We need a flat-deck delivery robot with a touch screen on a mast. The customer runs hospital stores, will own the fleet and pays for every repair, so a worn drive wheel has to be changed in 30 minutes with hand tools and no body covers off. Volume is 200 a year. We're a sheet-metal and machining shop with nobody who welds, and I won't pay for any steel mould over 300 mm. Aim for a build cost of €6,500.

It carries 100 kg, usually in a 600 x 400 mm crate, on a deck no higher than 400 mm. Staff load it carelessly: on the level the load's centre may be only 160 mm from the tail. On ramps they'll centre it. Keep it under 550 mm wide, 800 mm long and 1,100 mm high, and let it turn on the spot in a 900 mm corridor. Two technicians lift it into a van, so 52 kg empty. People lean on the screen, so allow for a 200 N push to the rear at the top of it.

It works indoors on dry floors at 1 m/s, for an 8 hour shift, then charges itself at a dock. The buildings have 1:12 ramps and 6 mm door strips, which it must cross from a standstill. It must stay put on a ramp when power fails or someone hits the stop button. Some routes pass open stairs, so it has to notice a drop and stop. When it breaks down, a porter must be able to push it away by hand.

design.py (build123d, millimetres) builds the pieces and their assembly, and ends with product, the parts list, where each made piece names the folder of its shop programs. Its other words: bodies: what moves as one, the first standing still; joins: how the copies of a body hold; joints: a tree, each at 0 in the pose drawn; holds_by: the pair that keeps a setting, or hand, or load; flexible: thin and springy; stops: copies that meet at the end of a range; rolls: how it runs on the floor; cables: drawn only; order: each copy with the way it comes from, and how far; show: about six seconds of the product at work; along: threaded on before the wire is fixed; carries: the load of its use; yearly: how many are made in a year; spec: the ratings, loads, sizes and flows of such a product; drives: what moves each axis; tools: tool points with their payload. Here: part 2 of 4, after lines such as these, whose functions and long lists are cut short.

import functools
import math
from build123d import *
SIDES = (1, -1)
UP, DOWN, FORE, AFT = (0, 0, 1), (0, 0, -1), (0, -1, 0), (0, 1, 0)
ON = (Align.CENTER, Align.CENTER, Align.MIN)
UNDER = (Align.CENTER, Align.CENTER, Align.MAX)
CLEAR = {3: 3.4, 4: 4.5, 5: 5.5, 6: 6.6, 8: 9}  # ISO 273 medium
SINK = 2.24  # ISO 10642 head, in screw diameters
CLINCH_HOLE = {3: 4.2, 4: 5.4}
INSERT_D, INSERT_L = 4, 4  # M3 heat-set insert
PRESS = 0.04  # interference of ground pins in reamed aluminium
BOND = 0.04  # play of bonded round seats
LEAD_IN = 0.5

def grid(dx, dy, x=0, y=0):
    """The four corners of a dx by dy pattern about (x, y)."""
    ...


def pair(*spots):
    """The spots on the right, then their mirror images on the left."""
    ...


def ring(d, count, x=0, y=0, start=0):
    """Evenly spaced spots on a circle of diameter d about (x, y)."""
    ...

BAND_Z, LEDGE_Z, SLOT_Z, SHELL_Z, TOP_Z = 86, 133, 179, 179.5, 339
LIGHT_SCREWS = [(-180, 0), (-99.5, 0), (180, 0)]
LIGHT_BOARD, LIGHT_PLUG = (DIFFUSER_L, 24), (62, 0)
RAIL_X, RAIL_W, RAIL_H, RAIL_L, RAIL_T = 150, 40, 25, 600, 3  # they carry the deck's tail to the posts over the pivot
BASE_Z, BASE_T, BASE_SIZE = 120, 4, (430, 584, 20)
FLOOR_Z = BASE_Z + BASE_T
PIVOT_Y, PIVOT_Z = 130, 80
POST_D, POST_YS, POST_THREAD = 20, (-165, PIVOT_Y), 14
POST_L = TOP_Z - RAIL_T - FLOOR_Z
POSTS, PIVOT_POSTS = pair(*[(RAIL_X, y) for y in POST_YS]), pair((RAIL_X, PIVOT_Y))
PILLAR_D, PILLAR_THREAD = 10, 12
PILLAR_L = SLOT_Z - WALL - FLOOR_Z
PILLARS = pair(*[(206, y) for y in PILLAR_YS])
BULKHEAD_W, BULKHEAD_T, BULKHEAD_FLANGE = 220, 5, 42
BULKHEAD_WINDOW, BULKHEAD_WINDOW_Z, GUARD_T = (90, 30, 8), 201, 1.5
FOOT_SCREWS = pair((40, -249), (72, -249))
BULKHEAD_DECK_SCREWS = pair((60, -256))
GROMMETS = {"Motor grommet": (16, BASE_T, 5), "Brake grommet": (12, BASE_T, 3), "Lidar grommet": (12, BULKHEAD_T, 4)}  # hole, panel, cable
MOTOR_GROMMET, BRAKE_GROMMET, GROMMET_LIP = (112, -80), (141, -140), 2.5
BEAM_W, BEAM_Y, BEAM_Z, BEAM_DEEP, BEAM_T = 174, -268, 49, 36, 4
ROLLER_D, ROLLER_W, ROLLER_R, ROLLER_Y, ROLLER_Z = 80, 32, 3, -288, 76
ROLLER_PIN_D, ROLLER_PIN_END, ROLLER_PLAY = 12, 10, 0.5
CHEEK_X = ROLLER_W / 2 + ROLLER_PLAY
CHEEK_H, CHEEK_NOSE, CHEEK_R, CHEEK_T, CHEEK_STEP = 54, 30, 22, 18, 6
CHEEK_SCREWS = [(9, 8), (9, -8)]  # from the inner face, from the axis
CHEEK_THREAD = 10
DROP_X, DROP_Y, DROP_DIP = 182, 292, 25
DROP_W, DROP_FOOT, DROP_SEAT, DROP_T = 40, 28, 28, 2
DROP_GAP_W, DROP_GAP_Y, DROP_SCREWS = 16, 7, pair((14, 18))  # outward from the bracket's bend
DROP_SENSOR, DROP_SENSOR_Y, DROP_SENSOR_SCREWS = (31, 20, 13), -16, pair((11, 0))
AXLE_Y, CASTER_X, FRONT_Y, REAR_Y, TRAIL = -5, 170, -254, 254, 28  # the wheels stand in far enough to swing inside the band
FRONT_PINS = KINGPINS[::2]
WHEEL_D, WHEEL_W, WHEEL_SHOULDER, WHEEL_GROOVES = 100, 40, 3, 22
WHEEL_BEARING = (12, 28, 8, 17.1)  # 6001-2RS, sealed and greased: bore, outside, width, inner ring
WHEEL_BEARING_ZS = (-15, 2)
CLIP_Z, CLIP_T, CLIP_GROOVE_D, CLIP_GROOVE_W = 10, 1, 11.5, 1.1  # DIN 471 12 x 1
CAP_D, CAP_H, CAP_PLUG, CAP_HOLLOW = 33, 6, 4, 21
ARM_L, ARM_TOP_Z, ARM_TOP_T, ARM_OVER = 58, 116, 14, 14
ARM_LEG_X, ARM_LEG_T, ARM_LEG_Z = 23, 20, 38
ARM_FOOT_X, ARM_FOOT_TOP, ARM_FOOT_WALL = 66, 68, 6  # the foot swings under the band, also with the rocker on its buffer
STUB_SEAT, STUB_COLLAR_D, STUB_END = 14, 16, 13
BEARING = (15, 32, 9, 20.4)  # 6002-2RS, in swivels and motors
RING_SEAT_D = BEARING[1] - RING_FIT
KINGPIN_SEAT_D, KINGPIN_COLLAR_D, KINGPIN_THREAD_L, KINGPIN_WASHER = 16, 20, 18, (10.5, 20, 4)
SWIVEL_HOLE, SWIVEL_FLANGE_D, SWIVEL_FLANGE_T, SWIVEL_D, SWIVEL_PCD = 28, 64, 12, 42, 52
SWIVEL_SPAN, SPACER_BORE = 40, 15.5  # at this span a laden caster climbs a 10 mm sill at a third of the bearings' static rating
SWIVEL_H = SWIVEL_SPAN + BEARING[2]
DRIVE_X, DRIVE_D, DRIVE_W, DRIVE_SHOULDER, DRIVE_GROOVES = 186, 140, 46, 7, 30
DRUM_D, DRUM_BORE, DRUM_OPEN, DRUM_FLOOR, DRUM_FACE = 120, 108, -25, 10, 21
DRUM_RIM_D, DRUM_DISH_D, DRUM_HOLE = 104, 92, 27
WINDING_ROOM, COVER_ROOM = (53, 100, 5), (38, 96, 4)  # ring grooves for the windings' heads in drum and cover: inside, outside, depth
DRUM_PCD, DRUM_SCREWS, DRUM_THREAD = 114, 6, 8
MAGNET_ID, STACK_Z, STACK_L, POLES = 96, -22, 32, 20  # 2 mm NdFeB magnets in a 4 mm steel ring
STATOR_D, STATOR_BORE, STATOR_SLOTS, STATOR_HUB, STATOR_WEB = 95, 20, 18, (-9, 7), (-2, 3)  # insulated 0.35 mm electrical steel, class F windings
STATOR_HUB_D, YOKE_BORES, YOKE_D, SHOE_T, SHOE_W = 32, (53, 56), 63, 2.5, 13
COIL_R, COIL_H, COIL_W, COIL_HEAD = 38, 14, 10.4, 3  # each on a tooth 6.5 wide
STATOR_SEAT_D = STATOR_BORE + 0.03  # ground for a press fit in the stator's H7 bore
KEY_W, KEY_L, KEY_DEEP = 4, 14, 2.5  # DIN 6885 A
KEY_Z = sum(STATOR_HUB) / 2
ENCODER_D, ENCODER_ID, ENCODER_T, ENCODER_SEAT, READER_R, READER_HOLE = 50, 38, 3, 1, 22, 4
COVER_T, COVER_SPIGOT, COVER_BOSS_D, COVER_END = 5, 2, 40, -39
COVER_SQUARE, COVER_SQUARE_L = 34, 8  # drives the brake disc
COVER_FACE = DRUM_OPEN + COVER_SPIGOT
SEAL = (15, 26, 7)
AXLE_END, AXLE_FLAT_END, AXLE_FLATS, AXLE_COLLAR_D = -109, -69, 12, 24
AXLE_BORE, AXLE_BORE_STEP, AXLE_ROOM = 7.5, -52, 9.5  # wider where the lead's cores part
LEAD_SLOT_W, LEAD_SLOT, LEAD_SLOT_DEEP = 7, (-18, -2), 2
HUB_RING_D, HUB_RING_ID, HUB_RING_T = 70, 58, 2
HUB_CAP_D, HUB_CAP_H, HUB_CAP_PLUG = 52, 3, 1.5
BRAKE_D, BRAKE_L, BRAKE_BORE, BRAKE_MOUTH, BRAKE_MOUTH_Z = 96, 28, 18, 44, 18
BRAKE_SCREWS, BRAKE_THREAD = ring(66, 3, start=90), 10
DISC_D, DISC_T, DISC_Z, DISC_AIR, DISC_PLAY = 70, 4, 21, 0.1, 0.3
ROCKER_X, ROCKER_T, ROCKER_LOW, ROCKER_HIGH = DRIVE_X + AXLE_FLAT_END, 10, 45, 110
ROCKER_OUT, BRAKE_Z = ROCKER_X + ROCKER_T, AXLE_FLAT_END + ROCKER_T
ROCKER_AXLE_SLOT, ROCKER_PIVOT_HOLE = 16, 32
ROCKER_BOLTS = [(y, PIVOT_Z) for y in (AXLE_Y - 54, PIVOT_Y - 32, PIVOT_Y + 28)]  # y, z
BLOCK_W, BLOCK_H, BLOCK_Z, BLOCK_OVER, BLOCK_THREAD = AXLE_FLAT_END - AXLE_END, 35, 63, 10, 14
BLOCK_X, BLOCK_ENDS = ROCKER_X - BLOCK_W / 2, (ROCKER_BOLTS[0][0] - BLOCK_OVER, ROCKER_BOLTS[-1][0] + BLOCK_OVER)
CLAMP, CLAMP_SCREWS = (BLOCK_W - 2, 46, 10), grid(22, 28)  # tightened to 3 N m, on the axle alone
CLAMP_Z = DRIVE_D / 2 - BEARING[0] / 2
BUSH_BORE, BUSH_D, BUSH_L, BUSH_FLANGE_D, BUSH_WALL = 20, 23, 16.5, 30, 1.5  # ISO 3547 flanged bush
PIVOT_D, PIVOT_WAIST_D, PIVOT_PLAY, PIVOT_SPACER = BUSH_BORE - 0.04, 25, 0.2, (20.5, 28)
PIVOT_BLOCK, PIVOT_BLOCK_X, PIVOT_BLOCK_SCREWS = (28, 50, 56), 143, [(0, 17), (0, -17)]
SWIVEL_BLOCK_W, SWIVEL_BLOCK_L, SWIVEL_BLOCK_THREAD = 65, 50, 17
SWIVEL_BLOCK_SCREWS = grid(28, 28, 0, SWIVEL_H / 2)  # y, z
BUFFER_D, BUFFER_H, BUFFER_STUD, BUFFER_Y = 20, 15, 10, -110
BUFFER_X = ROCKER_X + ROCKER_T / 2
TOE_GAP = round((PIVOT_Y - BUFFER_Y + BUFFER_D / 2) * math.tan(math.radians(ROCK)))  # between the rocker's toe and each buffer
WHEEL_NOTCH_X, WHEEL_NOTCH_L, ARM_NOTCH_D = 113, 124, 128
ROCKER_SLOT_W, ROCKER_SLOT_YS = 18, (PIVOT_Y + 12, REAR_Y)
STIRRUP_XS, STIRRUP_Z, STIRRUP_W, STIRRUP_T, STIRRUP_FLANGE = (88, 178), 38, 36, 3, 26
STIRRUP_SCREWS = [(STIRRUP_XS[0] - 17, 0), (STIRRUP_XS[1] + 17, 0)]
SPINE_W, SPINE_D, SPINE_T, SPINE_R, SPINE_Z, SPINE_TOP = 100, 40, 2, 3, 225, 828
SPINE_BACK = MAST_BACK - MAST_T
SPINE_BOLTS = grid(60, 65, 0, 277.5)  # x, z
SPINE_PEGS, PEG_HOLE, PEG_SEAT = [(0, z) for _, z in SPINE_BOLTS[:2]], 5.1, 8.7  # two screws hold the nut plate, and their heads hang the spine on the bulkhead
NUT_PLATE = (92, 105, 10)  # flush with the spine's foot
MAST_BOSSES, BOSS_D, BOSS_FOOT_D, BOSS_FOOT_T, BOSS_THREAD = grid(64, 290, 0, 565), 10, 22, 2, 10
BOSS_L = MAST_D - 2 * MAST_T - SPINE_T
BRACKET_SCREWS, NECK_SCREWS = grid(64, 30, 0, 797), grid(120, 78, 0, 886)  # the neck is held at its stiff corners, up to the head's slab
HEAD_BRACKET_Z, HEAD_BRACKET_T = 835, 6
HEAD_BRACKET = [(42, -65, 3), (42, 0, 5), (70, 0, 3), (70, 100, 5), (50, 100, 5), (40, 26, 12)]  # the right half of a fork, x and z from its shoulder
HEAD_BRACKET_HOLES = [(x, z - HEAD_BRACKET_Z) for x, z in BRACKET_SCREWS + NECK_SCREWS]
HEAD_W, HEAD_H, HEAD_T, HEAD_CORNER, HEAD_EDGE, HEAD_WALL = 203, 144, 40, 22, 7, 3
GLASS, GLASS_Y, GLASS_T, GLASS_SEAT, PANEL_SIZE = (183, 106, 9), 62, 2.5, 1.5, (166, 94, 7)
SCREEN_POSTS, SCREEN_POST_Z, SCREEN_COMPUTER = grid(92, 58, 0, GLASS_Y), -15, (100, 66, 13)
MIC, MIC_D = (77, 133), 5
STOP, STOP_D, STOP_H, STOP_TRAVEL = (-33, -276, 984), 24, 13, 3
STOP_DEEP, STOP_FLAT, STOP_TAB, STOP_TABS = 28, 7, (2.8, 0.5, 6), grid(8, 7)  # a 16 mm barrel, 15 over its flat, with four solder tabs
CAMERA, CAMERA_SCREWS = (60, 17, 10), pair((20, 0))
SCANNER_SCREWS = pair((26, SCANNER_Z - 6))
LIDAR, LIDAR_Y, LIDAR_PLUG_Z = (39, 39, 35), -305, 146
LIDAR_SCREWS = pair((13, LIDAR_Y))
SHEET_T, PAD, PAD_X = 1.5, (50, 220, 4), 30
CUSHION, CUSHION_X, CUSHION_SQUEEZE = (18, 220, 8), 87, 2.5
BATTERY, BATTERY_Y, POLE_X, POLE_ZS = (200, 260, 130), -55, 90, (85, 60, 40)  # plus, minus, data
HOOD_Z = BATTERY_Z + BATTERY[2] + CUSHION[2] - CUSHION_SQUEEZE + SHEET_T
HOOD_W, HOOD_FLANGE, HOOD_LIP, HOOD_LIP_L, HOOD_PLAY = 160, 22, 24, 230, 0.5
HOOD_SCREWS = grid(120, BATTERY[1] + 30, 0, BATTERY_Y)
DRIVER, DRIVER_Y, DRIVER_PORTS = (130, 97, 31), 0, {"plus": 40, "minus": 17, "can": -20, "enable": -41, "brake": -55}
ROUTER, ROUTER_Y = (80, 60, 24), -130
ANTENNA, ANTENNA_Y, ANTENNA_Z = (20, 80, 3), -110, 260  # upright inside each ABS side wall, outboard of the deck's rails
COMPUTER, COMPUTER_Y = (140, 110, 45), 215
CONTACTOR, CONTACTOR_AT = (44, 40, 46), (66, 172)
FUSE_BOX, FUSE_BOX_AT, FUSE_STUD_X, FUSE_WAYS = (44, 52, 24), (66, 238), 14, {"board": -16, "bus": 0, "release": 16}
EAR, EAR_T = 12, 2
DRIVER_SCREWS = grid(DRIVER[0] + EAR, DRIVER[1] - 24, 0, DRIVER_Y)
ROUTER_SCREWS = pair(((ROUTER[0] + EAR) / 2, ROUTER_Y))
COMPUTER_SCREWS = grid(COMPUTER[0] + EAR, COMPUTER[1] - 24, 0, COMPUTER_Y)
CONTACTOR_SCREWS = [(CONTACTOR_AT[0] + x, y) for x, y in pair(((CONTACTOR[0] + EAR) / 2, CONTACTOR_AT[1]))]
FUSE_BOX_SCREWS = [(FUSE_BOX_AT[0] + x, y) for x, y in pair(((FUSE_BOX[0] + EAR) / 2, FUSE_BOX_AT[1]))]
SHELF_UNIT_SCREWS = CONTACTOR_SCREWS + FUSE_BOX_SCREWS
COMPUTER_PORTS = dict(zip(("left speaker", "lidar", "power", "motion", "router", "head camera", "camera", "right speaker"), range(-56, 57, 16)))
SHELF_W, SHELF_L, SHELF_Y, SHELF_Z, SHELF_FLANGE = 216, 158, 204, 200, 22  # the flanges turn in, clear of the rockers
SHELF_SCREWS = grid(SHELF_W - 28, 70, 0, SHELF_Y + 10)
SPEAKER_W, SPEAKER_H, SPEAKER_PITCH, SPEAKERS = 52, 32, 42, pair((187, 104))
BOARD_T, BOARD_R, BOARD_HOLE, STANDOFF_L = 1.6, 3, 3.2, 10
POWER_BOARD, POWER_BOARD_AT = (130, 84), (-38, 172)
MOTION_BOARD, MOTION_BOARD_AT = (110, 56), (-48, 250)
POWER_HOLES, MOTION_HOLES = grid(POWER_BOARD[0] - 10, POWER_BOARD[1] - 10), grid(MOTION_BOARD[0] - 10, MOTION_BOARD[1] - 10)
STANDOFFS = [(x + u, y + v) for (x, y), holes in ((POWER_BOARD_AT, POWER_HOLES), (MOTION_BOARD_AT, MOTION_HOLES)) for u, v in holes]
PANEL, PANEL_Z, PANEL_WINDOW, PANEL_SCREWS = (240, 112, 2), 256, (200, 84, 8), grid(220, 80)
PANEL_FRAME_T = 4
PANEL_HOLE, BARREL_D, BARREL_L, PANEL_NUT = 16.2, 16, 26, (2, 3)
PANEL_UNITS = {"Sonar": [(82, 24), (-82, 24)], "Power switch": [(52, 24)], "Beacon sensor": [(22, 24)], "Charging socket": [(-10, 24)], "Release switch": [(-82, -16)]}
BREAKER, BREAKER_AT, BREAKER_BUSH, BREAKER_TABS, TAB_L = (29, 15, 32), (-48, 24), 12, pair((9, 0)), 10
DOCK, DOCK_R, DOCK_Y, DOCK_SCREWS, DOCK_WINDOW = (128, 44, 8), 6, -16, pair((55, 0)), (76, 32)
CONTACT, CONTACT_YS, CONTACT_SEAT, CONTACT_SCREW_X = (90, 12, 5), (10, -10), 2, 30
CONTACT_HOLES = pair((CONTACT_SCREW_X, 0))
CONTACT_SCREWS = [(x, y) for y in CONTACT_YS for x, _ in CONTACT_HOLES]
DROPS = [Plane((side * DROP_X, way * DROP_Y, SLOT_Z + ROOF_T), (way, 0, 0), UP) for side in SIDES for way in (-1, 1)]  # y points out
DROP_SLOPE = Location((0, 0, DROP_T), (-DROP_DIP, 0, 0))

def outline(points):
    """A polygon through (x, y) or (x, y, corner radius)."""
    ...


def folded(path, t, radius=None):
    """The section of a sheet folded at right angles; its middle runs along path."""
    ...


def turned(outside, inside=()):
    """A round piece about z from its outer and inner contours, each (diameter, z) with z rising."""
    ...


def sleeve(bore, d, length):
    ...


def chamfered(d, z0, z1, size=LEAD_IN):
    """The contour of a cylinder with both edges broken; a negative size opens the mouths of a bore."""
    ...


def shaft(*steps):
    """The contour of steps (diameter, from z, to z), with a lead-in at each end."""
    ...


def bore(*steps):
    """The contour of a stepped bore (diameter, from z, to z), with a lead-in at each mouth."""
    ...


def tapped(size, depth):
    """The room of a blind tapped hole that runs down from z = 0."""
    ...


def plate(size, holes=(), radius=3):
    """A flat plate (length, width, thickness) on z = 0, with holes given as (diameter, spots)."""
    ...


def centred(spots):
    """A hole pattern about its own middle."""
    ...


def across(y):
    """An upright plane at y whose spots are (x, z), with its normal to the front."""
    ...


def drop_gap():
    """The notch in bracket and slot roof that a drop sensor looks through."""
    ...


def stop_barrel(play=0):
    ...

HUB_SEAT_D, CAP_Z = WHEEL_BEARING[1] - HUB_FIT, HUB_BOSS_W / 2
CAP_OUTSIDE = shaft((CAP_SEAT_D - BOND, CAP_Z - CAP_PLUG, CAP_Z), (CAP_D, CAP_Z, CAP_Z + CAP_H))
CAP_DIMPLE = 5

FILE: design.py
def make_caster_cap():
    top = CAP_Z + CAP_H
    return turned(CAP_OUTSIDE, [(CAP_HOLLOW, CAP_Z - CAP_PLUG), (CAP_HOLLOW, CAP_Z), (0, CAP_Z), (0, top - CAP_DIMPLE / 2), (CAP_DIMPLE, top)])


STUB_OUTSIDE = shaft((WHEEL_BEARING[0] + PRESS, -ARM_LEG_X - STUB_SEAT, -ARM_LEG_X), (STUB_COLLAR_D, -ARM_LEG_X, WHEEL_BEARING_ZS[0]), (WHEEL_BEARING[0], WHEEL_BEARING_ZS[0], STUB_END))


def make_stub_axle():
    with BuildPart() as axle:
        add(turned(STUB_OUTSIDE))
        with Locations((0, 0, CLIP_Z)):
            add(sleeve(CLIP_GROOVE_D, STUB_COLLAR_D, CLIP_GROOVE_W), mode=Mode.SUBTRACT)
    return axle.part


KINGPIN_TOP = FLOOR_Z + SWIVEL_H - 1
KINGPIN_OUTSIDE = shaft((KINGPIN_SEAT_D + PRESS, ARM_TOP_Z - ARM_TOP_T + 0.5, ARM_TOP_Z), (KINGPIN_COLLAR_D, ARM_TOP_Z, FLOOR_Z), (BEARING[0], FLOOR_Z, KINGPIN_TOP), (10, KINGPIN_TOP, KINGPIN_TOP + KINGPIN_THREAD_L))
RELIEF_D, RELIEF_W = 8, 2.65


def make_kingpin():
    with BuildPart() as pin:
        add(turned(KINGPIN_OUTSIDE))
        with Locations((0, 0, KINGPIN_TOP)):
            add(sleeve(RELIEF_D, 12, RELIEF_W), mode=Mode.SUBTRACT)
    return pin.part


def make_kingpin_washer():
    return sleeve(*KINGPIN_WASHER)


SPACER_OUTSIDE, SPACER_INSIDE = shaft((KINGPIN_COLLAR_D, BEARING[2], SWIVEL_SPAN)), [(SPACER_BORE, BEARING[2]), (SPACER_BORE, SWIVEL_SPAN)]


def make_kingpin_spacer():
    return turned(SPACER_OUTSIDE, SPACER_INSIDE)


SWIVEL_OUTSIDE = shaft((SWIVEL_FLANGE_D, 0, SWIVEL_FLANGE_T), (SWIVEL_D, SWIVEL_FLANGE_T, SWIVEL_H))
SWIVEL_INSIDE = bore((RING_SEAT_D, 0, BEARING[2]), (SWIVEL_HOLE, BEARING[2], SWIVEL_SPAN), (RING_SEAT_D, SWIVEL_SPAN, SWIVEL_H))
SWIVEL_SCREWS = ring(SWIVEL_PCD, 4, start=45)


def make_swivel_housing():
    with BuildPart() as housing:
        add(turned(SWIVEL_OUTSIDE, SWIVEL_INSIDE))
        with Locations(*SWIVEL_SCREWS):
            Hole(5 / 2)
    return housing.part


ARM_LEG_IN = ARM_LEG_X + ARM_LEG_T
ARM_SECTION = [(ARM_OVER, ARM_TOP_Z, 2), (-ARM_LEG_IN, ARM_TOP_Z, 6), (-ARM_LEG_IN, ARM_FOOT_TOP, 2), (-ARM_FOOT_X, ARM_FOOT_TOP, 2), (-ARM_FOOT_X, BEAM_Z, 2), (-ARM_LEG_IN, BEAM_Z, 2),
               (-ARM_LEG_IN, ARM_LEG_Z, 6), (-ARM_LEG_X, ARM_LEG_Z, 2), (-ARM_LEG_X, ARM_TOP_Z - ARM_TOP_T, 3), (ARM_OVER, ARM_TOP_Z - ARM_TOP_T, 2)]
ARM_VOID = [(-ARM_LEG_IN - 3, ARM_FOOT_TOP - ARM_FOOT_WALL, 3), (ARM_FOOT_WALL - ARM_FOOT_X, ARM_FOOT_TOP - ARM_FOOT_WALL, 3), (ARM_FOOT_WALL - ARM_FOOT_X, BEAM_Z + ARM_FOOT_WALL, 3), (-ARM_LEG_IN - 3, BEAM_Z + ARM_FOOT_WALL, 3)]
STUB_HOLE = STUB_SEAT + 2


def make_right_arm():
    with BuildPart() as arm:
        with BuildSketch(across(TRAIL / 2)):
            add(outline(ARM_SECTION))
            add(outline(ARM_VOID), mode=Mode.SUBTRACT)
        extrude(amount=ARM_L / 2, both=True)
        with Locations((0, 0, ARM_TOP_Z)):
            Hole(KINGPIN_SEAT_D / 2, ARM_TOP_T)
        with Locations(Location((-ARM_LEG_X, TRAIL, WHEEL_D / 2), (0, 90, 0))):
            Cylinder(WHEEL_BEARING[0] / 2, STUB_HOLE, align=UNDER, mode=Mode.SUBTRACT)
    return arm.part


def make_left_arm():
    with BuildPart() as arm:
        add(make_right_arm())
        mirror(about=Plane.YZ, mode=Mode.REPLACE)
    return arm.part


# Hub motor

DRUM_TOP, DRUM_SEAT = DRIVE_W / 2, DRUM_FLOOR + BEARING[2]
DRUM_OUTSIDE = shaft((DRUM_D, DRUM_OPEN, DRUM_TOP))
DRUM_INSIDE = [(DRUM_BORE + 1, DRUM_OPEN), (DRUM_BORE, DRUM_OPEN + LEAD_IN), (DRUM_BORE, DRUM_FLOOR), (ENCODER_D, DRUM_FLOOR),
               (ENCODER_D, DRUM_FLOOR + ENCODER_SEAT), (RING_SEAT_D + 1, DRUM_FLOOR + ENCODER_SEAT), (RING_SEAT_D, DRUM_FLOOR + ENCODER_SEAT + LEAD_IN), (RING_SEAT_D, DRUM_SEAT), (DRUM_HOLE, DRUM_SEAT), (DRUM_HOLE, DRUM_FACE)]
DRUM_DISH = [(DRUM_DISH_D, DRUM_FACE), (DRUM_RIM_D, DRUM_TOP)]
DRUM_HOLES = ring(DRUM_PCD, DRUM_SCREWS)


def make_motor_drum():
    with BuildPart() as drum:
        add(turned(DRUM_OUTSIDE, DRUM_INSIDE + DRUM_DISH))
        with Locations((0, 0, DRUM_FLOOR)):
            add(sleeve(*WINDING_ROOM), mode=Mode.SUBTRACT)
        with Locations(*[(x, y, DRUM_OPEN) for x, y in DRUM_HOLES]):
            add(tapped(3, DRUM_THREAD), rotation=(180, 0, 0), mode=Mode.SUBTRACT)
    return drum.part


COVER_Z = DRUM_OPEN - COVER_T
COVER_OUTSIDE = shaft((COVER_BOSS_D, COVER_END, COVER_Z), (DRUM_D, COVER_Z, DRUM_OPEN), (DRUM_BORE - 0.06, DRUM_OPEN, COVER_FACE))
COVER_INSIDE = bore((SEAL[1], COVER_END, COVER_FACE - BEARING[2]), (RING_SEAT_D, COVER_FACE - BEARING[2], COVER_FACE))


def make_motor_cover():
    with BuildPart() as cover:
        add(turned(COVER_OUTSIDE, COVER_INSIDE))
        with BuildSketch(Plane.XY.offset(COVER_END)):
            Circle(COVER_BOSS_D)
            Rectangle(COVER_SQUARE, COVER_SQUARE, mode=Mode.SUBTRACT)
        extrude(amount=COVER_SQUARE_L, mode=Mode.SUBTRACT)
        with Locations((0, 0, COVER_FACE - COVER_ROOM[2])):
            add(sleeve(*COVER_ROOM), mode=Mode.SUBTRACT)
        with Locations(*DRUM_HOLES):
            Hole(CLEAR[3] / 2)
    return cover.part


AXLE_OUTSIDE = shaft((BEARING[0], AXLE_END, COVER_FACE), (STATOR_BORE, COVER_FACE, COVER_FACE + 1), (AXLE_COLLAR_D, COVER_FACE + 1, STATOR_HUB[0]), (STATOR_SEAT_D, STATOR_HUB[0], DRUM_FLOOR), (BEARING[0], DRUM_FLOOR, DRUM_SEAT))


def axle_slot(y, z, length, width):
    with BuildSketch(across(y)) as slot:
        with Locations((0, z)):
            SlotOverall(length, width, rotation=90)
    return slot.sketch


def lead_slot():
    return axle_slot(-LEAD_SLOT_DEEP, sum(LEAD_SLOT) / 2, LEAD_SLOT[1] - LEAD_SLOT[0], LEAD_SLOT_W)


def keyway():
    return axle_slot(KEY_DEEP - STATOR_BORE / 2, KEY_Z, KEY_L, KEY_W)


def make_motor_axle():
    inside = [(AXLE_BORE, AXLE_END), (AXLE_BORE, AXLE_BORE_STEP - 0.3 * (AXLE_ROOM - AXLE_BORE)), (AXLE_ROOM, AXLE_BORE_STEP), (AXLE_ROOM, DRUM_SEAT)]
    with BuildPart() as axle:
        add(turned(AXLE_OUTSIDE, inside))
        with Locations(*pair((AXLE_FLATS / 2 + 2, 0, AXLE_END))):
            Box(4, BEARING[0], BLOCK_W, align=ON, mode=Mode.SUBTRACT)
        extrude(lead_slot(), AXLE_COLLAR_D, dir=AFT, mode=Mode.SUBTRACT)
        extrude(keyway(), KEY_W, dir=FORE, mode=Mode.SUBTRACT)
    return axle.part


HUB_CAP_OUTSIDE = shaft((DRUM_HOLE - BOND, -HUB_CAP_PLUG, 0), (HUB_CAP_D, 0, HUB_CAP_H))


def make_hub_cap():
    return turned(HUB_CAP_OUTSIDE)


def make_hub_ring():
    return sleeve(HUB_RING_ID, HUB_RING_D, HUB_RING_T)


# Rockers

TOE_LOW, TOE_HIGH = STIRRUP_Z + STIRRUP_T + BUFFER_H + TOE_GAP, BASE_Z - BUFFER_H - TOE_GAP
TOE_END, TOE_ROOT = BUFFER_Y - BUFFER_D / 2 - 4, BUFFER_Y + BUFFER_D / 2 + 4
HEEL_END, HEEL_TOP = REAR_Y + SWIVEL_BLOCK_L / 2, FLOOR_Z + SWIVEL_H
AXLE_FORK = [(AXLE_Y + side * ROCKER_AXLE_SLOT / 2, *spot) for side in (-1, 1) for spot in ((DRIVE_D / 2,), (ROCKER_LOW, 4))[::side]]
ROCKER_OUTLINE = [(TOE_END, TOE_LOW, 3), (TOE_ROOT, TOE_LOW, 10), (AXLE_Y - 37, ROCKER_LOW, 10), *AXLE_FORK, (AXLE_Y + 37, ROCKER_LOW, 10), (PIVOT_Y + 40, BLOCK_Z - 5, 10), (REAR_Y - 50, FLOOR_Z, 10), (HEEL_END, FLOOR_Z, 3),
                  (HEEL_END, HEEL_TOP, 3), (REAR_Y - 28, HEEL_TOP, 10), (PIVOT_Y + 8, ROCKER_HIGH, 10), (AXLE_Y - 15, ROCKER_HIGH, 10), (TOE_ROOT, TOE_HIGH, 10), (TOE_END, TOE_HIGH, 3)]  # y, z
BRAKE_HOLES = [(AXLE_Y + y, DRIVE_D / 2 + z) for y, z in BRAKE_SCREWS]
HEEL_HOLES = [(REAR_Y + y, FLOOR_Z + z) for y, z in SWIVEL_BLOCK_SCREWS]


def make_rocker():
    holes = ((ROCKER_AXLE_SLOT, [(AXLE_Y, DRIVE_D / 2)]), (ROCKER_PIVOT_HOLE, [(PIVOT_Y, PIVOT_Z)]), (8, ROCKER_BOLTS), (CLEAR[4], BRAKE_HOLES), (CLEAR[6], HEEL_HOLES))
    with BuildPart() as rocker:
        extrude(outline(ROCKER_OUTLINE), ROCKER_T, dir=UP)
        for d, spots in holes:
            with Locations(*spots):
                Hole(d / 2)
    return rocker.part


AXLE_SLOT_W, AXLE_SLOT = AXLE_FLATS + 0.05, CLAMP_Z + BEARING[0] - BLOCK_Z
CLAMP_HOLES = [(x, AXLE_Y + y, BLOCK_Z) for x, y in CLAMP_SCREWS]


def make_axle_block():
    front, back = BLOCK_ENDS
    with BuildPart() as block:
        with Locations((0, (front + back) / 2, BLOCK_Z)):
            Box(BLOCK_W, back - front, BLOCK_H, align=ON)
        with Locations((0, AXLE_Y, BLOCK_Z)):
            Box(BLOCK_W, AXLE_SLOT_W, AXLE_SLOT, align=ON, mode=Mode.SUBTRACT)
        with Locations(*CLAMP_HOLES):
            add(tapped(6, BLOCK_THREAD), rotation=(180, 0, 0), mode=Mode.SUBTRACT)
        with Locations(Plane.YZ):
            with Locations(*ROCKER_BOLTS):
                Hole(CLEAR[8] / 2)
            with Locations((PIVOT_Y, PIVOT_Z)):
                add(turned(chamfered(BUSH_D, -BLOCK_W / 2, BLOCK_W / 2, -BUSH_WALL)), mode=Mode.SUBTRACT)
    return block.part


def make_axle_clamp():
    return plate(CLAMP, [(CLEAR[6], CLAMP_SCREWS)])


SWIVEL_BLOCK_BACK = ROCKER_OUT - CASTER_X


def make_swivel_block():
    with BuildPart() as block:
        with Locations((SWIVEL_BLOCK_BACK + SWIVEL_BLOCK_W / 2, 0)):
            Box(SWIVEL_BLOCK_W, SWIVEL_BLOCK_L, SWIVEL_H, align=ON)
        add(turned(SWIVEL_INSIDE), mode=Mode.SUBTRACT)
        with Locations(Plane.YZ.offset(SWIVEL_BLOCK_BACK)), Locations(*SWIVEL_BLOCK_SCREWS):
            add(tapped(6, SWIVEL_BLOCK_THREAD), rotation=(180, 0, 0), mode=Mode.SUBTRACT)
    return block.part


PIVOT_SHOULDER, PIVOT_END = ROCKER_X - BLOCK_W - BUSH_WALL - PIVOT_PLAY, PIVOT_BLOCK_X + PIVOT_BLOCK[0] / 2
PIVOT_OUTSIDE = shaft((PIVOT_D, -PIVOT_END, -PIVOT_SHOULDER), (PIVOT_WAIST_D, -PIVOT_SHOULDER, PIVOT_SHOULDER), (PIVOT_D, PIVOT_SHOULDER, PIVOT_END))
PIVOT_PINS = [(0, side * RAIL_X) for side in SIDES]  # the rear posts' screws pass through the shaft and keep it still


def make_pivot_shaft():
    with BuildPart() as pivot:
        add(turned(PIVOT_OUTSIDE))
        with Locations(Plane.XZ), Locations(*PIVOT_PINS):
            Hole(CLEAR[5] / 2)
    return pivot.part


PIVOT_SPACER_X = ROCKER_X + BUSH_WALL + PIVOT_PLAY
PIVOT_SPACER_L = PIVOT_END - PIVOT_BLOCK[0] - PIVOT_SPACER_X
PIVOT_SPACER_OUTSIDE = shaft((PIVOT_SPACER[1], 0, PIVOT_SPACER_L))


def make_pivot_spacer():
    return turned(PIVOT_SPACER_OUTSIDE, [(PIVOT_SPACER[0], 0), (PIVOT_SPACER[0], PIVOT_SPACER_L)])


def make_pivot_block():
    with BuildPart() as block:
        Box(*PIVOT_BLOCK, align=UNDER)
        with Locations(Plane.YZ), Locations((0, PIVOT_Z - BASE_Z)):
            add(turned(chamfered(BUSH_BORE, -PIVOT_BLOCK[0] / 2, PIVOT_BLOCK[0] / 2, -LEAD_IN)), mode=Mode.SUBTRACT)
        with Locations((RAIL_X - PIVOT_BLOCK_X, 0)):
            Hole(CLEAR[5] / 2)
        with Locations(*PIVOT_BLOCK_SCREWS):
            add(tapped(6, BLOCK_THREAD), mode=Mode.SUBTRACT)
    return block.part


def make_stirrup():
    (inner, outer), half = STIRRUP_XS, STIRRUP_T / 2
    top, low = BASE_Z - half, STIRRUP_Z + half
    path = [(inner - STIRRUP_FLANGE, top), (inner + half, top), (inner + half, low), (outer - half, low), (outer - half, top), (outer + STIRRUP_FLANGE, top)]
    with BuildPart() as stirrup:
        extrude(Plane.XZ * folded(path, STIRRUP_T), STIRRUP_W / 2, both=True)
        for d, spots in ((CLEAR[5], STIRRUP_SCREWS), (6, [(BUFFER_X, 0)])):
            with Locations(*spots):
                Hole(d / 2)
    return stirrup.part


def tapped_bar(d, length, size, depth):
    """A round bar on z = 0 with a tapped hole in each end."""
    with BuildPart() as bar:
        add(turned(shaft((d, 0, length))))
        with Locations(Location((0, 0, 0), (180, 0, 0)), Location((0, 0, length))):
            add(tapped(size, depth), mode=Mode.SUBTRACT)
    return bar.part


# Frame

CASTER_SCREWS = [(x + u, y + v) for x, y in FRONT_PINS for u, v in SWIVEL_SCREWS]
PIVOT_HOLES = pair(*[(PIVOT_BLOCK_X + u, PIVOT_Y + v) for u, v in PIVOT_BLOCK_SCREWS])
BUFFERS = pair((BUFFER_X, BUFFER_Y))
STIRRUP_HOLES = pair(*[(x, BUFFER_Y + y) for x, y in STIRRUP_SCREWS])
SPEAKER_SCREWS = [spot for x, y in SPEAKERS for spot in grid(SPEAKER_PITCH, SPEAKER_PITCH, x, y)]
BASE_TAPS = {6: BUFFERS, 5: STIRRUP_HOLES, 4: HOOD_SCREWS + COMPUTER_SCREWS, 3: SPEAKER_SCREWS}


def make_base_plate():
    holes = [(SWIVEL_HOLE, FRONT_PINS), (GROMMETS["Motor grommet"][0], pair(MOTOR_GROMMET)), (GROMMETS["Brake grommet"][0], pair(BRAKE_GROMMET)),
             (CLEAR[6], FOOT_SCREWS + PIVOT_HOLES), (CLEAR[5], POSTS), (CLEAR[4], PILLARS + SHELF_SCREWS),
             (9, [spot for x, y in SPEAKERS for spot in (*ring(28, 6, x, y), (x, y))]), *BASE_TAPS.items()]
    start, end = ROCKER_SLOT_YS
    with BuildPart() as base:
        add(plate((*BASE_SIZE[:2], BASE_T), holes, BASE_SIZE[2]))
        with BuildSketch():
            with Locations(*pair((BASE_SIZE[0] / 2, AXLE_Y))):
                RectangleRounded(BASE_SIZE[0] - 2 * WHEEL_NOTCH_X, WHEEL_NOTCH_L, 8)
            with Locations(*pair((BASE_SIZE[0] / 2, BASE_SIZE[1] / 2))):
                RectangleRounded(BASE_SIZE[0] - 2 * CASTER_X + ARM_NOTCH_D, BASE_SIZE[1] - 2 * REAR_Y + ARM_NOTCH_D, ARM_NOTCH_D / 2)
            with Locations(*pair((BUFFER_X, (start + end) / 2))):
                SlotOverall(end - start, ROCKER_SLOT_W, rotation=90)
        extrude(amount=BASE_T, mode=Mode.SUBTRACT)
        with Locations(*[Location(spot, (180, 0, 0)) for spot in CASTER_SCREWS]):
            CounterSinkHole(CLEAR[5] / 2, SINK * 5 / 2, counter_sink_angle=90)
    return base.part


def make_deck_post():
    return tapped_bar(POST_D, POST_L, 5, POST_THREAD)


def make_pillar():
    return tapped_bar(PILLAR_D, PILLAR_L, 4, PILLAR_THREAD)


def make_deck_rail():
    x, z = (RAIL_W - RAIL_T) / 2, -RAIL_T / 2
    with BuildPart() as rail:
        extrude(Plane.XZ * folded([(-x, -RAIL_H), (-x, z), (x, z), (x, -RAIL_H)], RAIL_T), RAIL_L / 2, both=True)
        with Locations(*[(0, y) for y in POST_YS]):
            Hole(CLEAR[5] / 2)
    return rail.part

def make_bulkhead():
    y, half, edge = SPINE_BACK + BULKHEAD_T / 2, BULKHEAD_T / 2, SPINE_BACK + BULKHEAD_FLANGE
    with BuildPart() as bulkhead:
        extrude(Plane.YZ * folded([(edge, FLOOR_Z + half), (y, FLOOR_Z + half), (y, TOP_Z - half), (edge, TOP_Z - half)], BULKHEAD_T), BULKHEAD_W / 2, both=True)
        with BuildSketch(across(y)):
            with Locations((0, BULKHEAD_WINDOW_Z)):
                RectangleRounded(*BULKHEAD_WINDOW)
            for d, spots in ((CLEAR[8], SPINE_BOLTS), (PEG_SEAT, SPINE_PEGS), (CLEAR[3], SCANNER_SCREWS), (GROMMETS["Lidar grommet"][0], [(0, LIDAR_PLUG_Z)])):
                with Locations(*spots):
                    Circle(d / 2)
        extrude(amount=half, both=True, mode=Mode.SUBTRACT)
        for d, z, spots in ((CLEAR[6], FLOOR_Z + BULKHEAD_T, FOOT_SCREWS), (5, TOP_Z, BULKHEAD_DECK_SCREWS)):
            with Locations(*[(u, v, z) for u, v in spots]):
                Hole(d / 2, BULKHEAD_T)
    return bulkhead.part


CHEEK_HOLES = pair(*[(CHEEK_X + u, ROLLER_Z + v) for u, v in CHEEK_SCREWS])


def make_front_beam():
    y, half, edge = BEAM_Y + BEAM_T / 2, BEAM_T / 2, BEAM_Y + BEAM_DEEP
    with BuildPart() as beam:
        extrude(Plane.YZ * folded([(edge, BEAM_Z + half), (y, BEAM_Z + half), (y, BASE_Z - half), (edge, BASE_Z - half)], BEAM_T), BEAM_W / 2, both=True)
        for z, deep in ((BASE_Z, 3 * BEAM_T), (ROLLER_Z, BEAM_DEEP)):
            with Locations((0, BEAM_Y, z)):
                Box(2 * CHEEK_X + 1, 2 * deep, BASE_Z, align=UNDER, mode=Mode.SUBTRACT)
        with Locations(across(BEAM_Y)), Locations(*CHEEK_HOLES):
            Hole(CLEAR[5] / 2, BEAM_T)
        with Locations(*[(u, v, BASE_Z) for u, v in FOOT_SCREWS]):
            Hole(CLEAR[6] / 2, BEAM_T)
    return beam.part


CHEEK_BACK = BEAM_Y - ROLLER_Y


def cheek_outline(inset):
    x, y, r = inset - CHEEK_NOSE, CHEEK_H / 2 - inset, CHEEK_R - inset
    return outline([(CHEEK_BACK, y), (x, y, r), (x, -y, r), (CHEEK_BACK, -y)])


def make_roller_cheek():
    with BuildPart() as cheek:
        extrude(cheek_outline(0), CHEEK_T, dir=UP)
        extrude(cheek_outline(CHEEK_STEP), CHEEK_T + CHEEK_STEP, dir=UP)
        Hole(ROLLER_PIN_END / 2)
        with Locations(*[Location((CHEEK_BACK, v, u), (0, 90, 0)) for u, v in CHEEK_SCREWS]):
            add(tapped(5, CHEEK_THREAD), mode=Mode.SUBTRACT)
    return cheek.part


PIN_END = CHEEK_X + CHEEK_T
PIN_OUTSIDE = shaft((ROLLER_PIN_END - BOND, -PIN_END, -CHEEK_X), (ROLLER_PIN_D - 0.1, -CHEEK_X, CHEEK_X), (ROLLER_PIN_END - BOND, CHEEK_X, PIN_END))


def make_roller_pin():
    return turned(PIN_OUTSIDE)


ROLLER_OUTSIDE = chamfered(ROLLER_D, -ROLLER_W / 2, ROLLER_W / 2, ROLLER_R)


def make_roller():
    with BuildPart() as roller:
        add(turned(ROLLER_OUTSIDE))
        Hole(ROLLER_PIN_D / 2)
    return roller.part


DROP_SEAT_SCREWS = [(x, DROP_SENSOR_Y + y) for x, y in DROP_SENSOR_SCREWS]


def make_drop_bracket():
    """A forked foot, and a seat that lies along the beam."""
    top, under = ((DROP_SLOPE * Pos(0, -DROP_SEAT, z)).position for z in (0, -DROP_T))
    heel = -DROP_T * math.tan(math.radians(DROP_DIP / 2))
    section = outline([(DROP_FOOT, 0), (DROP_FOOT, DROP_T), (0, DROP_T, DROP_T), (top.Y, top.Z), (under.Y, under.Z), (heel, 0, 2 * DROP_T)])
    with BuildPart() as bracket:
        extrude(Plane.YZ * section, DROP_W / 2, both=True)
        add(drop_gap(), mode=Mode.SUBTRACT)
        with Locations(*DROP_SCREWS):
            Hole(3 / 2)
        with Locations(DROP_SLOPE), Locations(*DROP_SEAT_SCREWS):
            Hole(3 / 2, DROP_T)
    return bracket.part


def make_mast_spine():
    with BuildPart() as spine:
        with BuildSketch(Plane.XY.offset(SPINE_Z)), Locations((0, SPINE_BACK - SPINE_D / 2)):
            RectangleRounded(SPINE_W, SPINE_D, SPINE_R)
            RectangleRounded(SPINE_W - 2 * SPINE_T, SPINE_D - 2 * SPINE_T, SPINE_R - SPINE_T, mode=Mode.SUBTRACT)
        extrude(amount=SPINE_TOP - SPINE_Z)
        for y, d, spots in ((SPINE_BACK, CLEAR[8], SPINE_BOLTS), (SPINE_BACK, PEG_HOLE, SPINE_PEGS), (SPINE_BACK, CLEAR[4], MAST_BOSSES + BRACKET_SCREWS), (SPINE_BACK - SPINE_D, BOSS_D + 1, MAST_BOSSES)):
            with Locations(across(y)), Locations(*spots):
                Cylinder(d / 2, 2 * SPINE_T, mode=Mode.SUBTRACT)
    return spine.part


NUT_PLATE_TAPS = {8: centred(SPINE_BOLTS), 5: centred(SPINE_PEGS)}


def make_nut_plate():
    return plate(NUT_PLATE, NUT_PLATE_TAPS.items())


BOSS_OUTSIDE = shaft((BOSS_FOOT_D, 0, BOSS_FOOT_T), (BOSS_D, BOSS_FOOT_T, BOSS_L))


def make_mast_boss():
    with BuildPart() as boss:
        add(turned(BOSS_OUTSIDE))
        with Locations((0, 0, BOSS_L)):
            add(tapped(4, BOSS_THREAD), mode=Mode.SUBTRACT)
    return boss.part


def make_head_bracket():
    with BuildPart() as bracket:
        extrude(outline(HEAD_BRACKET + [(-x, *rest) for x, *rest in HEAD_BRACKET[::-1]]), HEAD_BRACKET_T, dir=UP)
        with Locations(*HEAD_BRACKET_HOLES):
            Hole(4 / 2)
    return bracket.part


def bridge(half_span, top, flange):
    """The section of a sheet that stands on two flanges on the base plate; negative ones turn in."""
    x, low, high = half_span - SHEET_T / 2, FLOOR_Z + SHEET_T / 2, top - SHEET_T / 2
    return folded([(-half_span - flange, low), (-x, low), (-x, high), (x, high), (x, low), (half_span + flange, low)], SHEET_T)


def make_battery_cover():
    room = HOOD_PLAY + SHEET_T
    x, z = BATTERY[0] / 2 + room - SHEET_T / 2, HOOD_Z - SHEET_T / 2
    with BuildPart() as cover:
        extrude(Plane.YZ.shift_origin((0, BATTERY_Y, 0)) * bridge(BATTERY[1] / 2 + room, HOOD_Z, HOOD_FLANGE), HOOD_W / 2, both=True)
        extrude(across(BATTERY_Y) * folded([(-x, HOOD_Z - HOOD_LIP), (-x, z), (x, z), (x, HOOD_Z - HOOD_LIP)], SHEET_T), HOOD_LIP_L / 2, both=True)
        for d, spots in ((CLEAR[4], HOOD_SCREWS), (CLINCH_HOLE[4], DRIVER_SCREWS + ROUTER_SCREWS)):
            with Locations(*spots):
                Hole(d / 2)
    return cover.part


def make_battery_pad():
    return plate(PAD)


def make_battery_cushion():
    return plate(CUSHION)


def make_shelf():
    with BuildPart() as shelf:
        extrude(across(SHELF_Y) * bridge(SHELF_W / 2, SHELF_Z, -SHELF_FLANGE), SHELF_L / 2, both=True)
        for d, z, spots in ((CLINCH_HOLE[4], FLOOR_Z + SHEET_T, SHELF_SCREWS), (CLINCH_HOLE[3], SHELF_Z, STANDOFFS), (CLINCH_HOLE[4], SHELF_Z, SHELF_UNIT_SCREWS)):
            with Locations(*[(x, y, z) for x, y in spots]):
                Hole(d / 2, SHEET_T)
    return shelf.part


def make_rear_panel():
    holes = [(CLEAR[4], PANEL_SCREWS + [(x, DOCK_Y + y) for x, y in DOCK_SCREWS]), (PANEL_HOLE, [spot for spots in PANEL_UNITS.values() for spot in spots]), (BREAKER_BUSH + 0.2, [BREAKER_AT])]
    with BuildPart() as panel:
        add(plate(PANEL, holes, 10))
        with BuildSketch(), Locations((0, DOCK_Y)):
            RectangleRounded(*DOCK_WINDOW, 4)
        extrude(amount=PANEL[2], mode=Mode.SUBTRACT)
    return panel.part


def make_panel_frame():
    with BuildPart() as frame:
        add(plate((*PANEL[:2], PANEL_FRAME_T), [(4, PANEL_SCREWS)], 10))
        with BuildSketch():
            RectangleRounded(*PANEL_WINDOW)
        extrude(amount=PANEL_FRAME_T, mode=Mode.SUBTRACT)
    return frame.part


def contact_seats():
    with BuildSketch() as seats:
        with Locations(*[(0, y) for y in CONTACT_YS]):
            RectangleRounded(CONTACT[0] + 0.4, CONTACT[1] + 0.4, 3.2)
    return seats.sketch


def make_dock_holder():
    with BuildPart() as holder:
        add(plate(DOCK, [(4, DOCK_SCREWS), (CLEAR[3], CONTACT_SCREWS)], DOCK_R))
        extrude(Plane.XY.offset(DOCK[2]) * contact_seats(), -CONTACT_SEAT, mode=Mode.SUBTRACT)
    return holder.part


def make_dock_contact():
    return plate(CONTACT, [(3, CONTACT_HOLES)])


def make_power_board():
    return plate((*POWER_BOARD, BOARD_T), [(BOARD_HOLE, POWER_HOLES)], BOARD_R)


def make_motion_board():
    return plate((*MOTION_BOARD, BOARD_T), [(BOARD_HOLE, MOTION_HOLES)], BOARD_R)


def make_light_board():
    return plate((*LIGHT_BOARD, BOARD_T), [(BOARD_HOLE, LIGHT_SCREWS)], BOARD_R)


# Bought units


def unit(size, sockets, screws=(), radius=3):
    """A cased unit on z = 0 with screw ears along x; sockets are (spot, direction, width)."""
    with BuildPart() as case:
        add(plate(size, radius=radius))
        if screws:
            add(plate((size[0] + 2 * EAR, size[1] - 8, EAR_T), [(CLEAR[4], centred(screws))]))
        for spot, way, width in sockets:
            with Locations(Plane(spot, z_dir=way)):
                Box(width + 3, width + 3, 4, align=ON)
    return case.part


def make_battery():
    return unit(BATTERY, [((POLE_X, BATTERY[1] / 2, z), AFT, 10) for z in POLE_ZS], radius=6)


def make_servo_driver():
    x, y, z = DRIVER[0] / 2, DRIVER[1] / 2, DRIVER[2] / 2
    with BuildPart() as driver:
        sides = [((side * x, 0, z), (side, 0, 0), 10) for side in SIDES]
        add(unit(DRIVER, [*sides, *(((u, y, z), AFT, 10) for u in DRIVER_PORTS.values())], DRIVER_SCREWS))
        with Locations((0, 0, DRIVER[2])), GridLocations(8, 0, 15, 1):
            Box(5, DRIVER[1], 6, align=UNDER, mode=Mode.SUBTRACT)
    return driver.part


def make_router():
    y, z = ROUTER[1] / 2, ROUTER[2] / 2
    coaxial = [((side * ROUTER[0] / 2, ANTENNA_Y - ROUTER_Y, z), (side, 0, 0), 5) for side in SIDES]
    return unit(ROUTER, [((8, -y, z), FORE, 8), ((24, y, z), AFT, 8), ((-24, y, z), AFT, 6), *coaxial], ROUTER_SCREWS)


def make_antenna():
    return unit(ANTENNA, [((0, 0, ANTENNA[2]), UP, 5)])


def make_computer():
    with BuildPart() as computer:
        add(unit(COMPUTER, [((x, -COMPUTER[1] / 2, COMPUTER[2] / 2), FORE, 8) for x in COMPUTER_PORTS.values()], COMPUTER_SCREWS))
        with Locations((0, 0, COMPUTER[2])), GridLocations(8, 0, 16, 1):
            Box(5, COMPUTER[1], 10, align=UNDER, mode=Mode.SUBTRACT)
    return computer.part


def make_contactor():
    studs = [((x, y, CONTACTOR[2]), UP, 7) for x, y in ((10, 10), (10, -10))]
    return unit(CONTACTOR, [*studs, ((-10, -10, CONTACTOR[2]), UP, 4)], CONTACTOR_SCREWS)


def make_fuse_box():
    with BuildPart() as box:
        add(unit(FUSE_BOX, [((side * FUSE_STUD_X, y, FUSE_BOX[2]), UP, 5) for side in SIDES for y in FUSE_WAYS.values()], FUSE_BOX_SCREWS))
        with Locations(*[(0, y, FUSE_BOX[2]) for y in FUSE_WAYS.values()]):
            Box(11, 4, 9, align=ON)  # ISO 8820-3 mini blade fuses
    return box.part


def make_lead_plug(way, d, length):  # plug and socket as one solid
    half = [(way + 2, length / 2), (d - 3, length / 2 - 6), (d - 3, length / 5), (d, length / 5)]
    return turned([(u, -z) for u, z in half] + half[::-1])


def make_speaker():
    with BuildPart() as speaker:
        add(plate((SPEAKER_W, SPEAKER_W, EAR_T), [(CLEAR[3], grid(SPEAKER_PITCH, SPEAKER_PITCH))], 5))
        add(turned([(47, 0), (47, EAR_T), (34, 18), (40, 18), (40, SPEAKER_H)]))
        add(turned([(42, 0), (14, 12)]), mode=Mode.SUBTRACT)
    return speaker.part


def make_lidar():
    with BuildPart() as lidar:
        add(plate((*LIDAR[:2], 20), radius=6))
        Cylinder(LIDAR[0] / 2 - 2, LIDAR[2], align=ON)
        fillet(lidar.edges().group_by(Axis.Z)[-1], 2)
        with Locations(*centred(LIDAR_SCREWS)):
            Cylinder(3 / 2, 7, align=ON, mode=Mode.SUBTRACT)
    return lidar.part


def make_camera():
    with BuildPart() as camera:
        add(plate(CAMERA, radius=2))
        with Locations(*CAMERA_SCREWS):
            Cylinder(3 / 2, 5, align=ON, mode=Mode.SUBTRACT)
        with Locations((0, 0, CAMERA[2])), GridLocations(20, 0, 3, 1):
            Cylinder(2.2, 1, align=UNDER, mode=Mode.SUBTRACT)
    return camera.part


def make_drop_sensor():
    with BuildPart() as sensor:
        add(plate(DROP_SENSOR, [(CLEAR[3], DROP_SENSOR_SCREWS)], 2))
        with Locations(across(DROP_SENSOR[1] / 2)), Locations(*pair((3.5, DROP_SENSOR[2] / 2))):
            Cylinder(3, 1, align=ON, mode=Mode.SUBTRACT)
    return sensor.part


def make_display():
    with BuildPart() as display:
        with BuildSketch(Plane.XY.offset(-GLASS_SEAT)), Locations((0, GLASS_Y)):
            RectangleRounded(*GLASS)
        extrude(amount=GLASS_T)
        chamfer(display.edges().group_by(Axis.Z)[-1], 0.8)
        with Locations((0, GLASS_Y, -GLASS_SEAT)):
            Box(*PANEL_SIZE, align=UNDER)
        with Locations(*[(x, y, SCREEN_POST_Z) for x, y in SCREEN_POSTS]):
            Cylinder(3, -SCREEN_POST_Z - GLASS_SEAT, align=ON)
            Cylinder(3 / 2, 6, align=ON, mode=Mode.SUBTRACT)
    return display.part


def make_display_computer():
    with BuildPart() as computer:
        add(plate((*SCREEN_COMPUTER[:2], BOARD_T), [(BOARD_HOLE, centred(SCREEN_POSTS))]))
        Box(SCREEN_COMPUTER[0] - 22, SCREEN_COMPUTER[1] - 18, SCREEN_COMPUTER[2], align=ON)
    return computer.part


def make_microphone():
    return turned([(MIC_D, -HEAD_WALL - 2), (MIC_D, 0)])


def make_stop_switch():
    with BuildPart() as switch:
        Cylinder(19 / 2, 6, align=ON)
        extrude(stop_barrel(), -STOP_DEEP)
        with Locations((0, 0, 6)):
            Hole(10.2 / 2, 10)
        with Locations(*[(x, y, -STOP_DEEP) for x, y in STOP_TABS]):
            Box(*STOP_TAB, align=UNDER)
    return switch.part


def make_stop_button():
    top, skirt = STOP_TRAVEL + STOP_H, 6 + STOP_TRAVEL
    with BuildPart() as button:
        add(turned([(10, STOP_TRAVEL - 4 + 0.5), (10, skirt + 0.5), (20, skirt + 0.5), (20, STOP_TRAVEL), (STOP_D, STOP_TRAVEL), (STOP_D, top)]))
        fillet(button.edges().group_by(Axis.Z)[-1], 1.5)
    return button.part


def panel_unit(face_d, face_h, recess_d, recess):
    """An M16 barrel that goes in from outside, with its face on z = 0."""
    return turned([(BARREL_D, -BARREL_L), (BARREL_D, 0), (face_d, 0), (face_d, face_h)], [(0, -BARREL_L), (0, face_h - recess), (recess_d, face_h - recess), (recess_d, face_h)])


def make_sonar():
    return panel_unit(21, 3, 14, 1)


def make_panel_switch():
    return panel_unit(19, 2, 12, 0.5)


def make_beacon_sensor():
    return panel_unit(19, 3, 8, 2)


def make_charging_socket():
    return panel_unit(19, 8, 13, 10)


def make_breaker():
    with BuildPart() as breaker:
        Box(*BREAKER, align=UNDER)
        add(turned([(BREAKER_BUSH, 0), (BREAKER_BUSH, 9), (6, 9), (6, 12)]))
        with Locations(*[(x, y, -BREAKER[2]) for x, y in BREAKER_TABS]):
            Box(0.8, 6.3, TAB_L, align=UNDER)
    return breaker.part


def make_panel_nut(d=BARREL_D):
    with BuildPart() as nut:
        add(sleeve(d, d + 2 * PANEL_NUT[0], PANEL_NUT[1]))
        with PolarLocations(d / 2 + PANEL_NUT[0] + 0.2, 8):
            Cylinder(1, PANEL_NUT[1], align=ON, mode=Mode.SUBTRACT)
    return nut.part


def make_stator():
    (low, high), (under, over), (inboard, outboard), end = STATOR_HUB, STATOR_WEB, YOKE_BORES, STACK_Z + STACK_L
    outside = [(STATOR_HUB_D, low), (STATOR_HUB_D, under), (inboard, under), (inboard, STACK_Z), (YOKE_D, STACK_Z), (YOKE_D, end)]
    inside = [*bore((STATOR_BORE, low, high)), (STATOR_HUB_D, high), (STATOR_HUB_D, over), (outboard, over), (outboard, end)]
    with BuildPart() as stator:
        add(turned(outside, inside))
        with BuildSketch(Plane.XY.offset(STACK_Z)):
            with PolarLocations(STATOR_D / 2, STATOR_SLOTS):
                Rectangle(2 * SHOE_T, SHOE_W)
            Circle(STATOR_D / 2, mode=Mode.INTERSECT)
        extrude(amount=STACK_L)
        with Locations((0, 0, STACK_Z + STACK_L / 2)), PolarLocations(COIL_R, STATOR_SLOTS):
            Box(COIL_H, COIL_W, STACK_L + 2 * COIL_HEAD)
        with Locations((0, -STATOR_BORE / 2, KEY_Z)):
            Box(KEY_W, 2 * (KEY_W - KEY_DEEP) + 0.6, high - low, mode=Mode.SUBTRACT)
        with Locations((0, READER_R)):
            Hole(READER_HOLE / 2)
    return stator.part


def make_magnet_ring():
    with BuildPart() as rotor:
        add(sleeve(MAGNET_ID, DRUM_BORE - BOND, STACK_L))
        with PolarLocations(MAGNET_ID / 2, POLES):
            Box(4, 1.5, STACK_L, align=ON, mode=Mode.SUBTRACT)
    return rotor.part


def make_encoder_ring():
    return sleeve(ENCODER_ID, ENCODER_D - BOND, ENCODER_T)


def make_encoder_reader():
    return plate((14, 8, DRUM_FLOOR + ENCODER_SEAT - ENCODER_T - 0.5 - STATOR_WEB[1]), radius=1)


def make_brake():  # coil, springs, armature and end plate as one solid
    low, high = DISC_Z - DISC_AIR, DISC_Z + DISC_T + DISC_AIR
    inside = [(BRAKE_BORE, 0), (BRAKE_BORE, BRAKE_MOUTH_Z), (BRAKE_MOUTH, BRAKE_MOUTH_Z), (BRAKE_MOUTH, low), (DISC_D + 2, low), (DISC_D + 2, high), (BRAKE_MOUTH, high), (BRAKE_MOUTH, BRAKE_L)]
    with BuildPart() as brake:
        add(turned(chamfered(BRAKE_D, 0, BRAKE_L), inside))
        with Locations(*BRAKE_SCREWS):
            Cylinder(4 / 2, BRAKE_THREAD, align=ON, mode=Mode.SUBTRACT)
    return brake.part


def make_brake_disc():
    with BuildPart() as disc:
        with BuildSketch():
            Circle(DISC_D / 2)
            RectangleRounded(COVER_SQUARE + DISC_PLAY, COVER_SQUARE + DISC_PLAY, 3, mode=Mode.SUBTRACT)
        extrude(amount=DISC_T)
    return disc.part


def make_key():
    with BuildPart() as key:
        with BuildSketch():
            SlotOverall(KEY_L, KEY_W)
        extrude(amount=KEY_W)
        chamfer(key.faces().sort_by(Axis.Z)[0].edges() + key.faces().sort_by(Axis.Z)[-1].edges(), 0.2)
    return key.part


def make_seal():
    d, outer, w = SEAL
    return turned([(outer, 0), (outer, w)], [(d + 2, 0), (d, w - 2), (d + 2, w - 1), (d + 4, w - 1), (d + 4, 2), (outer - 3, 2), (outer - 3, w)])


def make_inner_ring(size=BEARING):
    return sleeve(size[0], size[3], size[2])


def make_outer_ring(size=BEARING):  # with its balls and seals as one solid
    return turned(chamfered(size[1], 0, size[2], 0.3), [(size[3] + 0.6, 0), (size[3] + 0.6, size[2])])


def make_bush():
    end = BUSH_WALL - BUSH_L
    return turned([(BUSH_D - 0.4, end), (BUSH_D, end + 0.6), (BUSH_D, 0), (BUSH_FLANGE_D, 0), (BUSH_FLANGE_D, BUSH_WALL)], [(BUSH_BORE, end), (BUSH_BORE, 0.5), (BUSH_BORE + 2, BUSH_WALL)])


def make_buffer():
    return turned([(BUFFER_D, -BUFFER_H), (BUFFER_D, 0), (6, 0), (6, BUFFER_STUD)])


def make_edge_guard():
    width, height, radius = BULKHEAD_WINDOW
    with BuildPart() as guard:
        for z, t, lip in ((-GUARD_T, GUARD_T, 1), (0, BULKHEAD_T, 0), (BULKHEAD_T, GUARD_T, 1)):
            with BuildSketch(Plane.XY.offset(z)):
                RectangleRounded(width + 2 * lip, height + 2 * lip, radius + lip)
                RectangleRounded(width - 2 * GUARD_T, height - 2 * GUARD_T, radius - GUARD_T, mode=Mode.SUBTRACT)
            extrude(amount=t)
    return guard.part


def make_grommet(hole, t, way):
    low, high, lip = -GROMMET_LIP, t + GROMMET_LIP, hole + 2
    return turned([(hole - 1, low), (lip - 0.5, -0.5), (lip - 0.5, 0), (hole, 0), (hole, t), (lip, t), (lip, high)], [(hole - 5, low), (hole - 5, high - 1), (way, high - 1), (way, high)])


def make_circlip():
    with BuildPart() as clip:
        with BuildSketch():
            with Locations((0, 0.4)):
                Circle(CLIP_GROOVE_D / 2 + 1.4)
            with Locations((0, -6)):
                Rectangle(10, 4.6)
            Circle(CLIP_GROOVE_D / 2, mode=Mode.SUBTRACT)
            Rectangle(3.3, 12, align=(Align.CENTER, Align.MAX), mode=Mode.SUBTRACT)
        extrude(amount=CLIP_T)
    return clip.part


def make_lock_nut(d):
    flats, height, top = {3: (5.5, 2.4, 4), 6: (10, 5.2, 7), 10: (16, 8.4, 11.4)}[d]
    with BuildPart() as nut:
        with BuildSketch():
            RegularPolygon(flats / 2, 6, major_radius=False)
        extrude(amount=height)
        add(turned([(0.94 * flats, height), (0.8 * flats, top)]))
        Hole(d / 2)
    return nut.part


def make_clinch_nut():
    return turned([(CLINCH_HOLE[4], -0.9), (CLINCH_HOLE[4], 0), (7.9, 0), (7.9, 2)], [(4, -0.9), (4, 2)])


def make_insert():
    return turned([(INSERT_D, -INSERT_L), (INSERT_D, 0)], [(3, -INSERT_L), (3, 0)])


@functools.cache
def make_screw(standard, d, length):
    """A socket screw with its shank down from z = 0."""
    if standard == "ISO4762":
        head, key = {3: (5.5, 2.5), 4: (7, 3), 5: (8.5, 4), 6: (10, 5), 8: (13, 6)}[d]
        contour = [(d, 0), (head, 0), (head, 0.9 * d), (0.9 * head, d)]
    elif standard == "ISO7380":
        head, key = {3: (5.7, 2), 4: (7.6, 2.5)}[d]
        contour = [(d, 0), (head, 0), (head, 0.08 * d), (0.8 * head, 0.36 * d), (0.45 * head, 0.55 * d)]
    else:
        head, key = SINK * d, {3: 2, 4: 2.5, 5: 3}[d]
        contour = [(d, (d - head) / 2), (head, 0)]
    with BuildPart() as screw:
        add(turned([(0.8 * d, -length), (d, 0.1 * d - length), *contour]))
        with BuildSketch(Plane.XY.offset(contour[-1][1])):
            RegularPolygon(key / 2, 6, major_radius=False)
        extrude(amount=-0.45 * d, mode=Mode.SUBTRACT)
    return screw.part


# Where each copy sits


def at(spots, z, way=UP):
    """Places at (x, y) spots on the level z, with their own z along way."""
    return [Location((x, y, z), (0, 0, 0) if way == UP else (180, 0, 0)) for x, y in spots]


def on(planes, z=0, spots=((0, 0),), way=UP):
    """The same in each of the planes."""
    return [plane.location * place for plane in planes for place in at(spots, z, way)]


def facing_aft(spots, y):
    """Places at (x, z) spots on the upright plane at y, with their own z to the rear."""
    return on([across(y)], 0, spots, DOWN)


def both_sides(x, y, z):
    """A place on the right, and the same turned half round on the left."""
    return [Plane((side * x, y, z), (side, 0, 0), UP).location for side in SIDES]


def facing_in(spots, x):
    """Places at (y, z) spots on the upright planes at x and -x, with their own z toward the middle."""
    return [Plane((side * x, y, z), AFT, (-side, 0, 0)).location for side in SIDES for y, z in spots]


HERE = [Location()]
MIDDLE = [(0, 0)]
BLOCKS = [Plane((side * BLOCK_X, 0, 0)) for side in SIDES]
PIVOTS = [Plane((0, PIVOT_Y, PIVOT_Z), (0, side, 0), (side, 0, 0)) for side in SIDES]
DROP_SEATS = [Plane(plane.location * DROP_SLOPE * Pos(0, DROP_SENSOR_Y)) for plane in DROPS]
CHEEKS = [Plane((side * CHEEK_X, ROLLER_Y, ROLLER_Z), AFT, (side, 0, 0)) for side in SIDES]
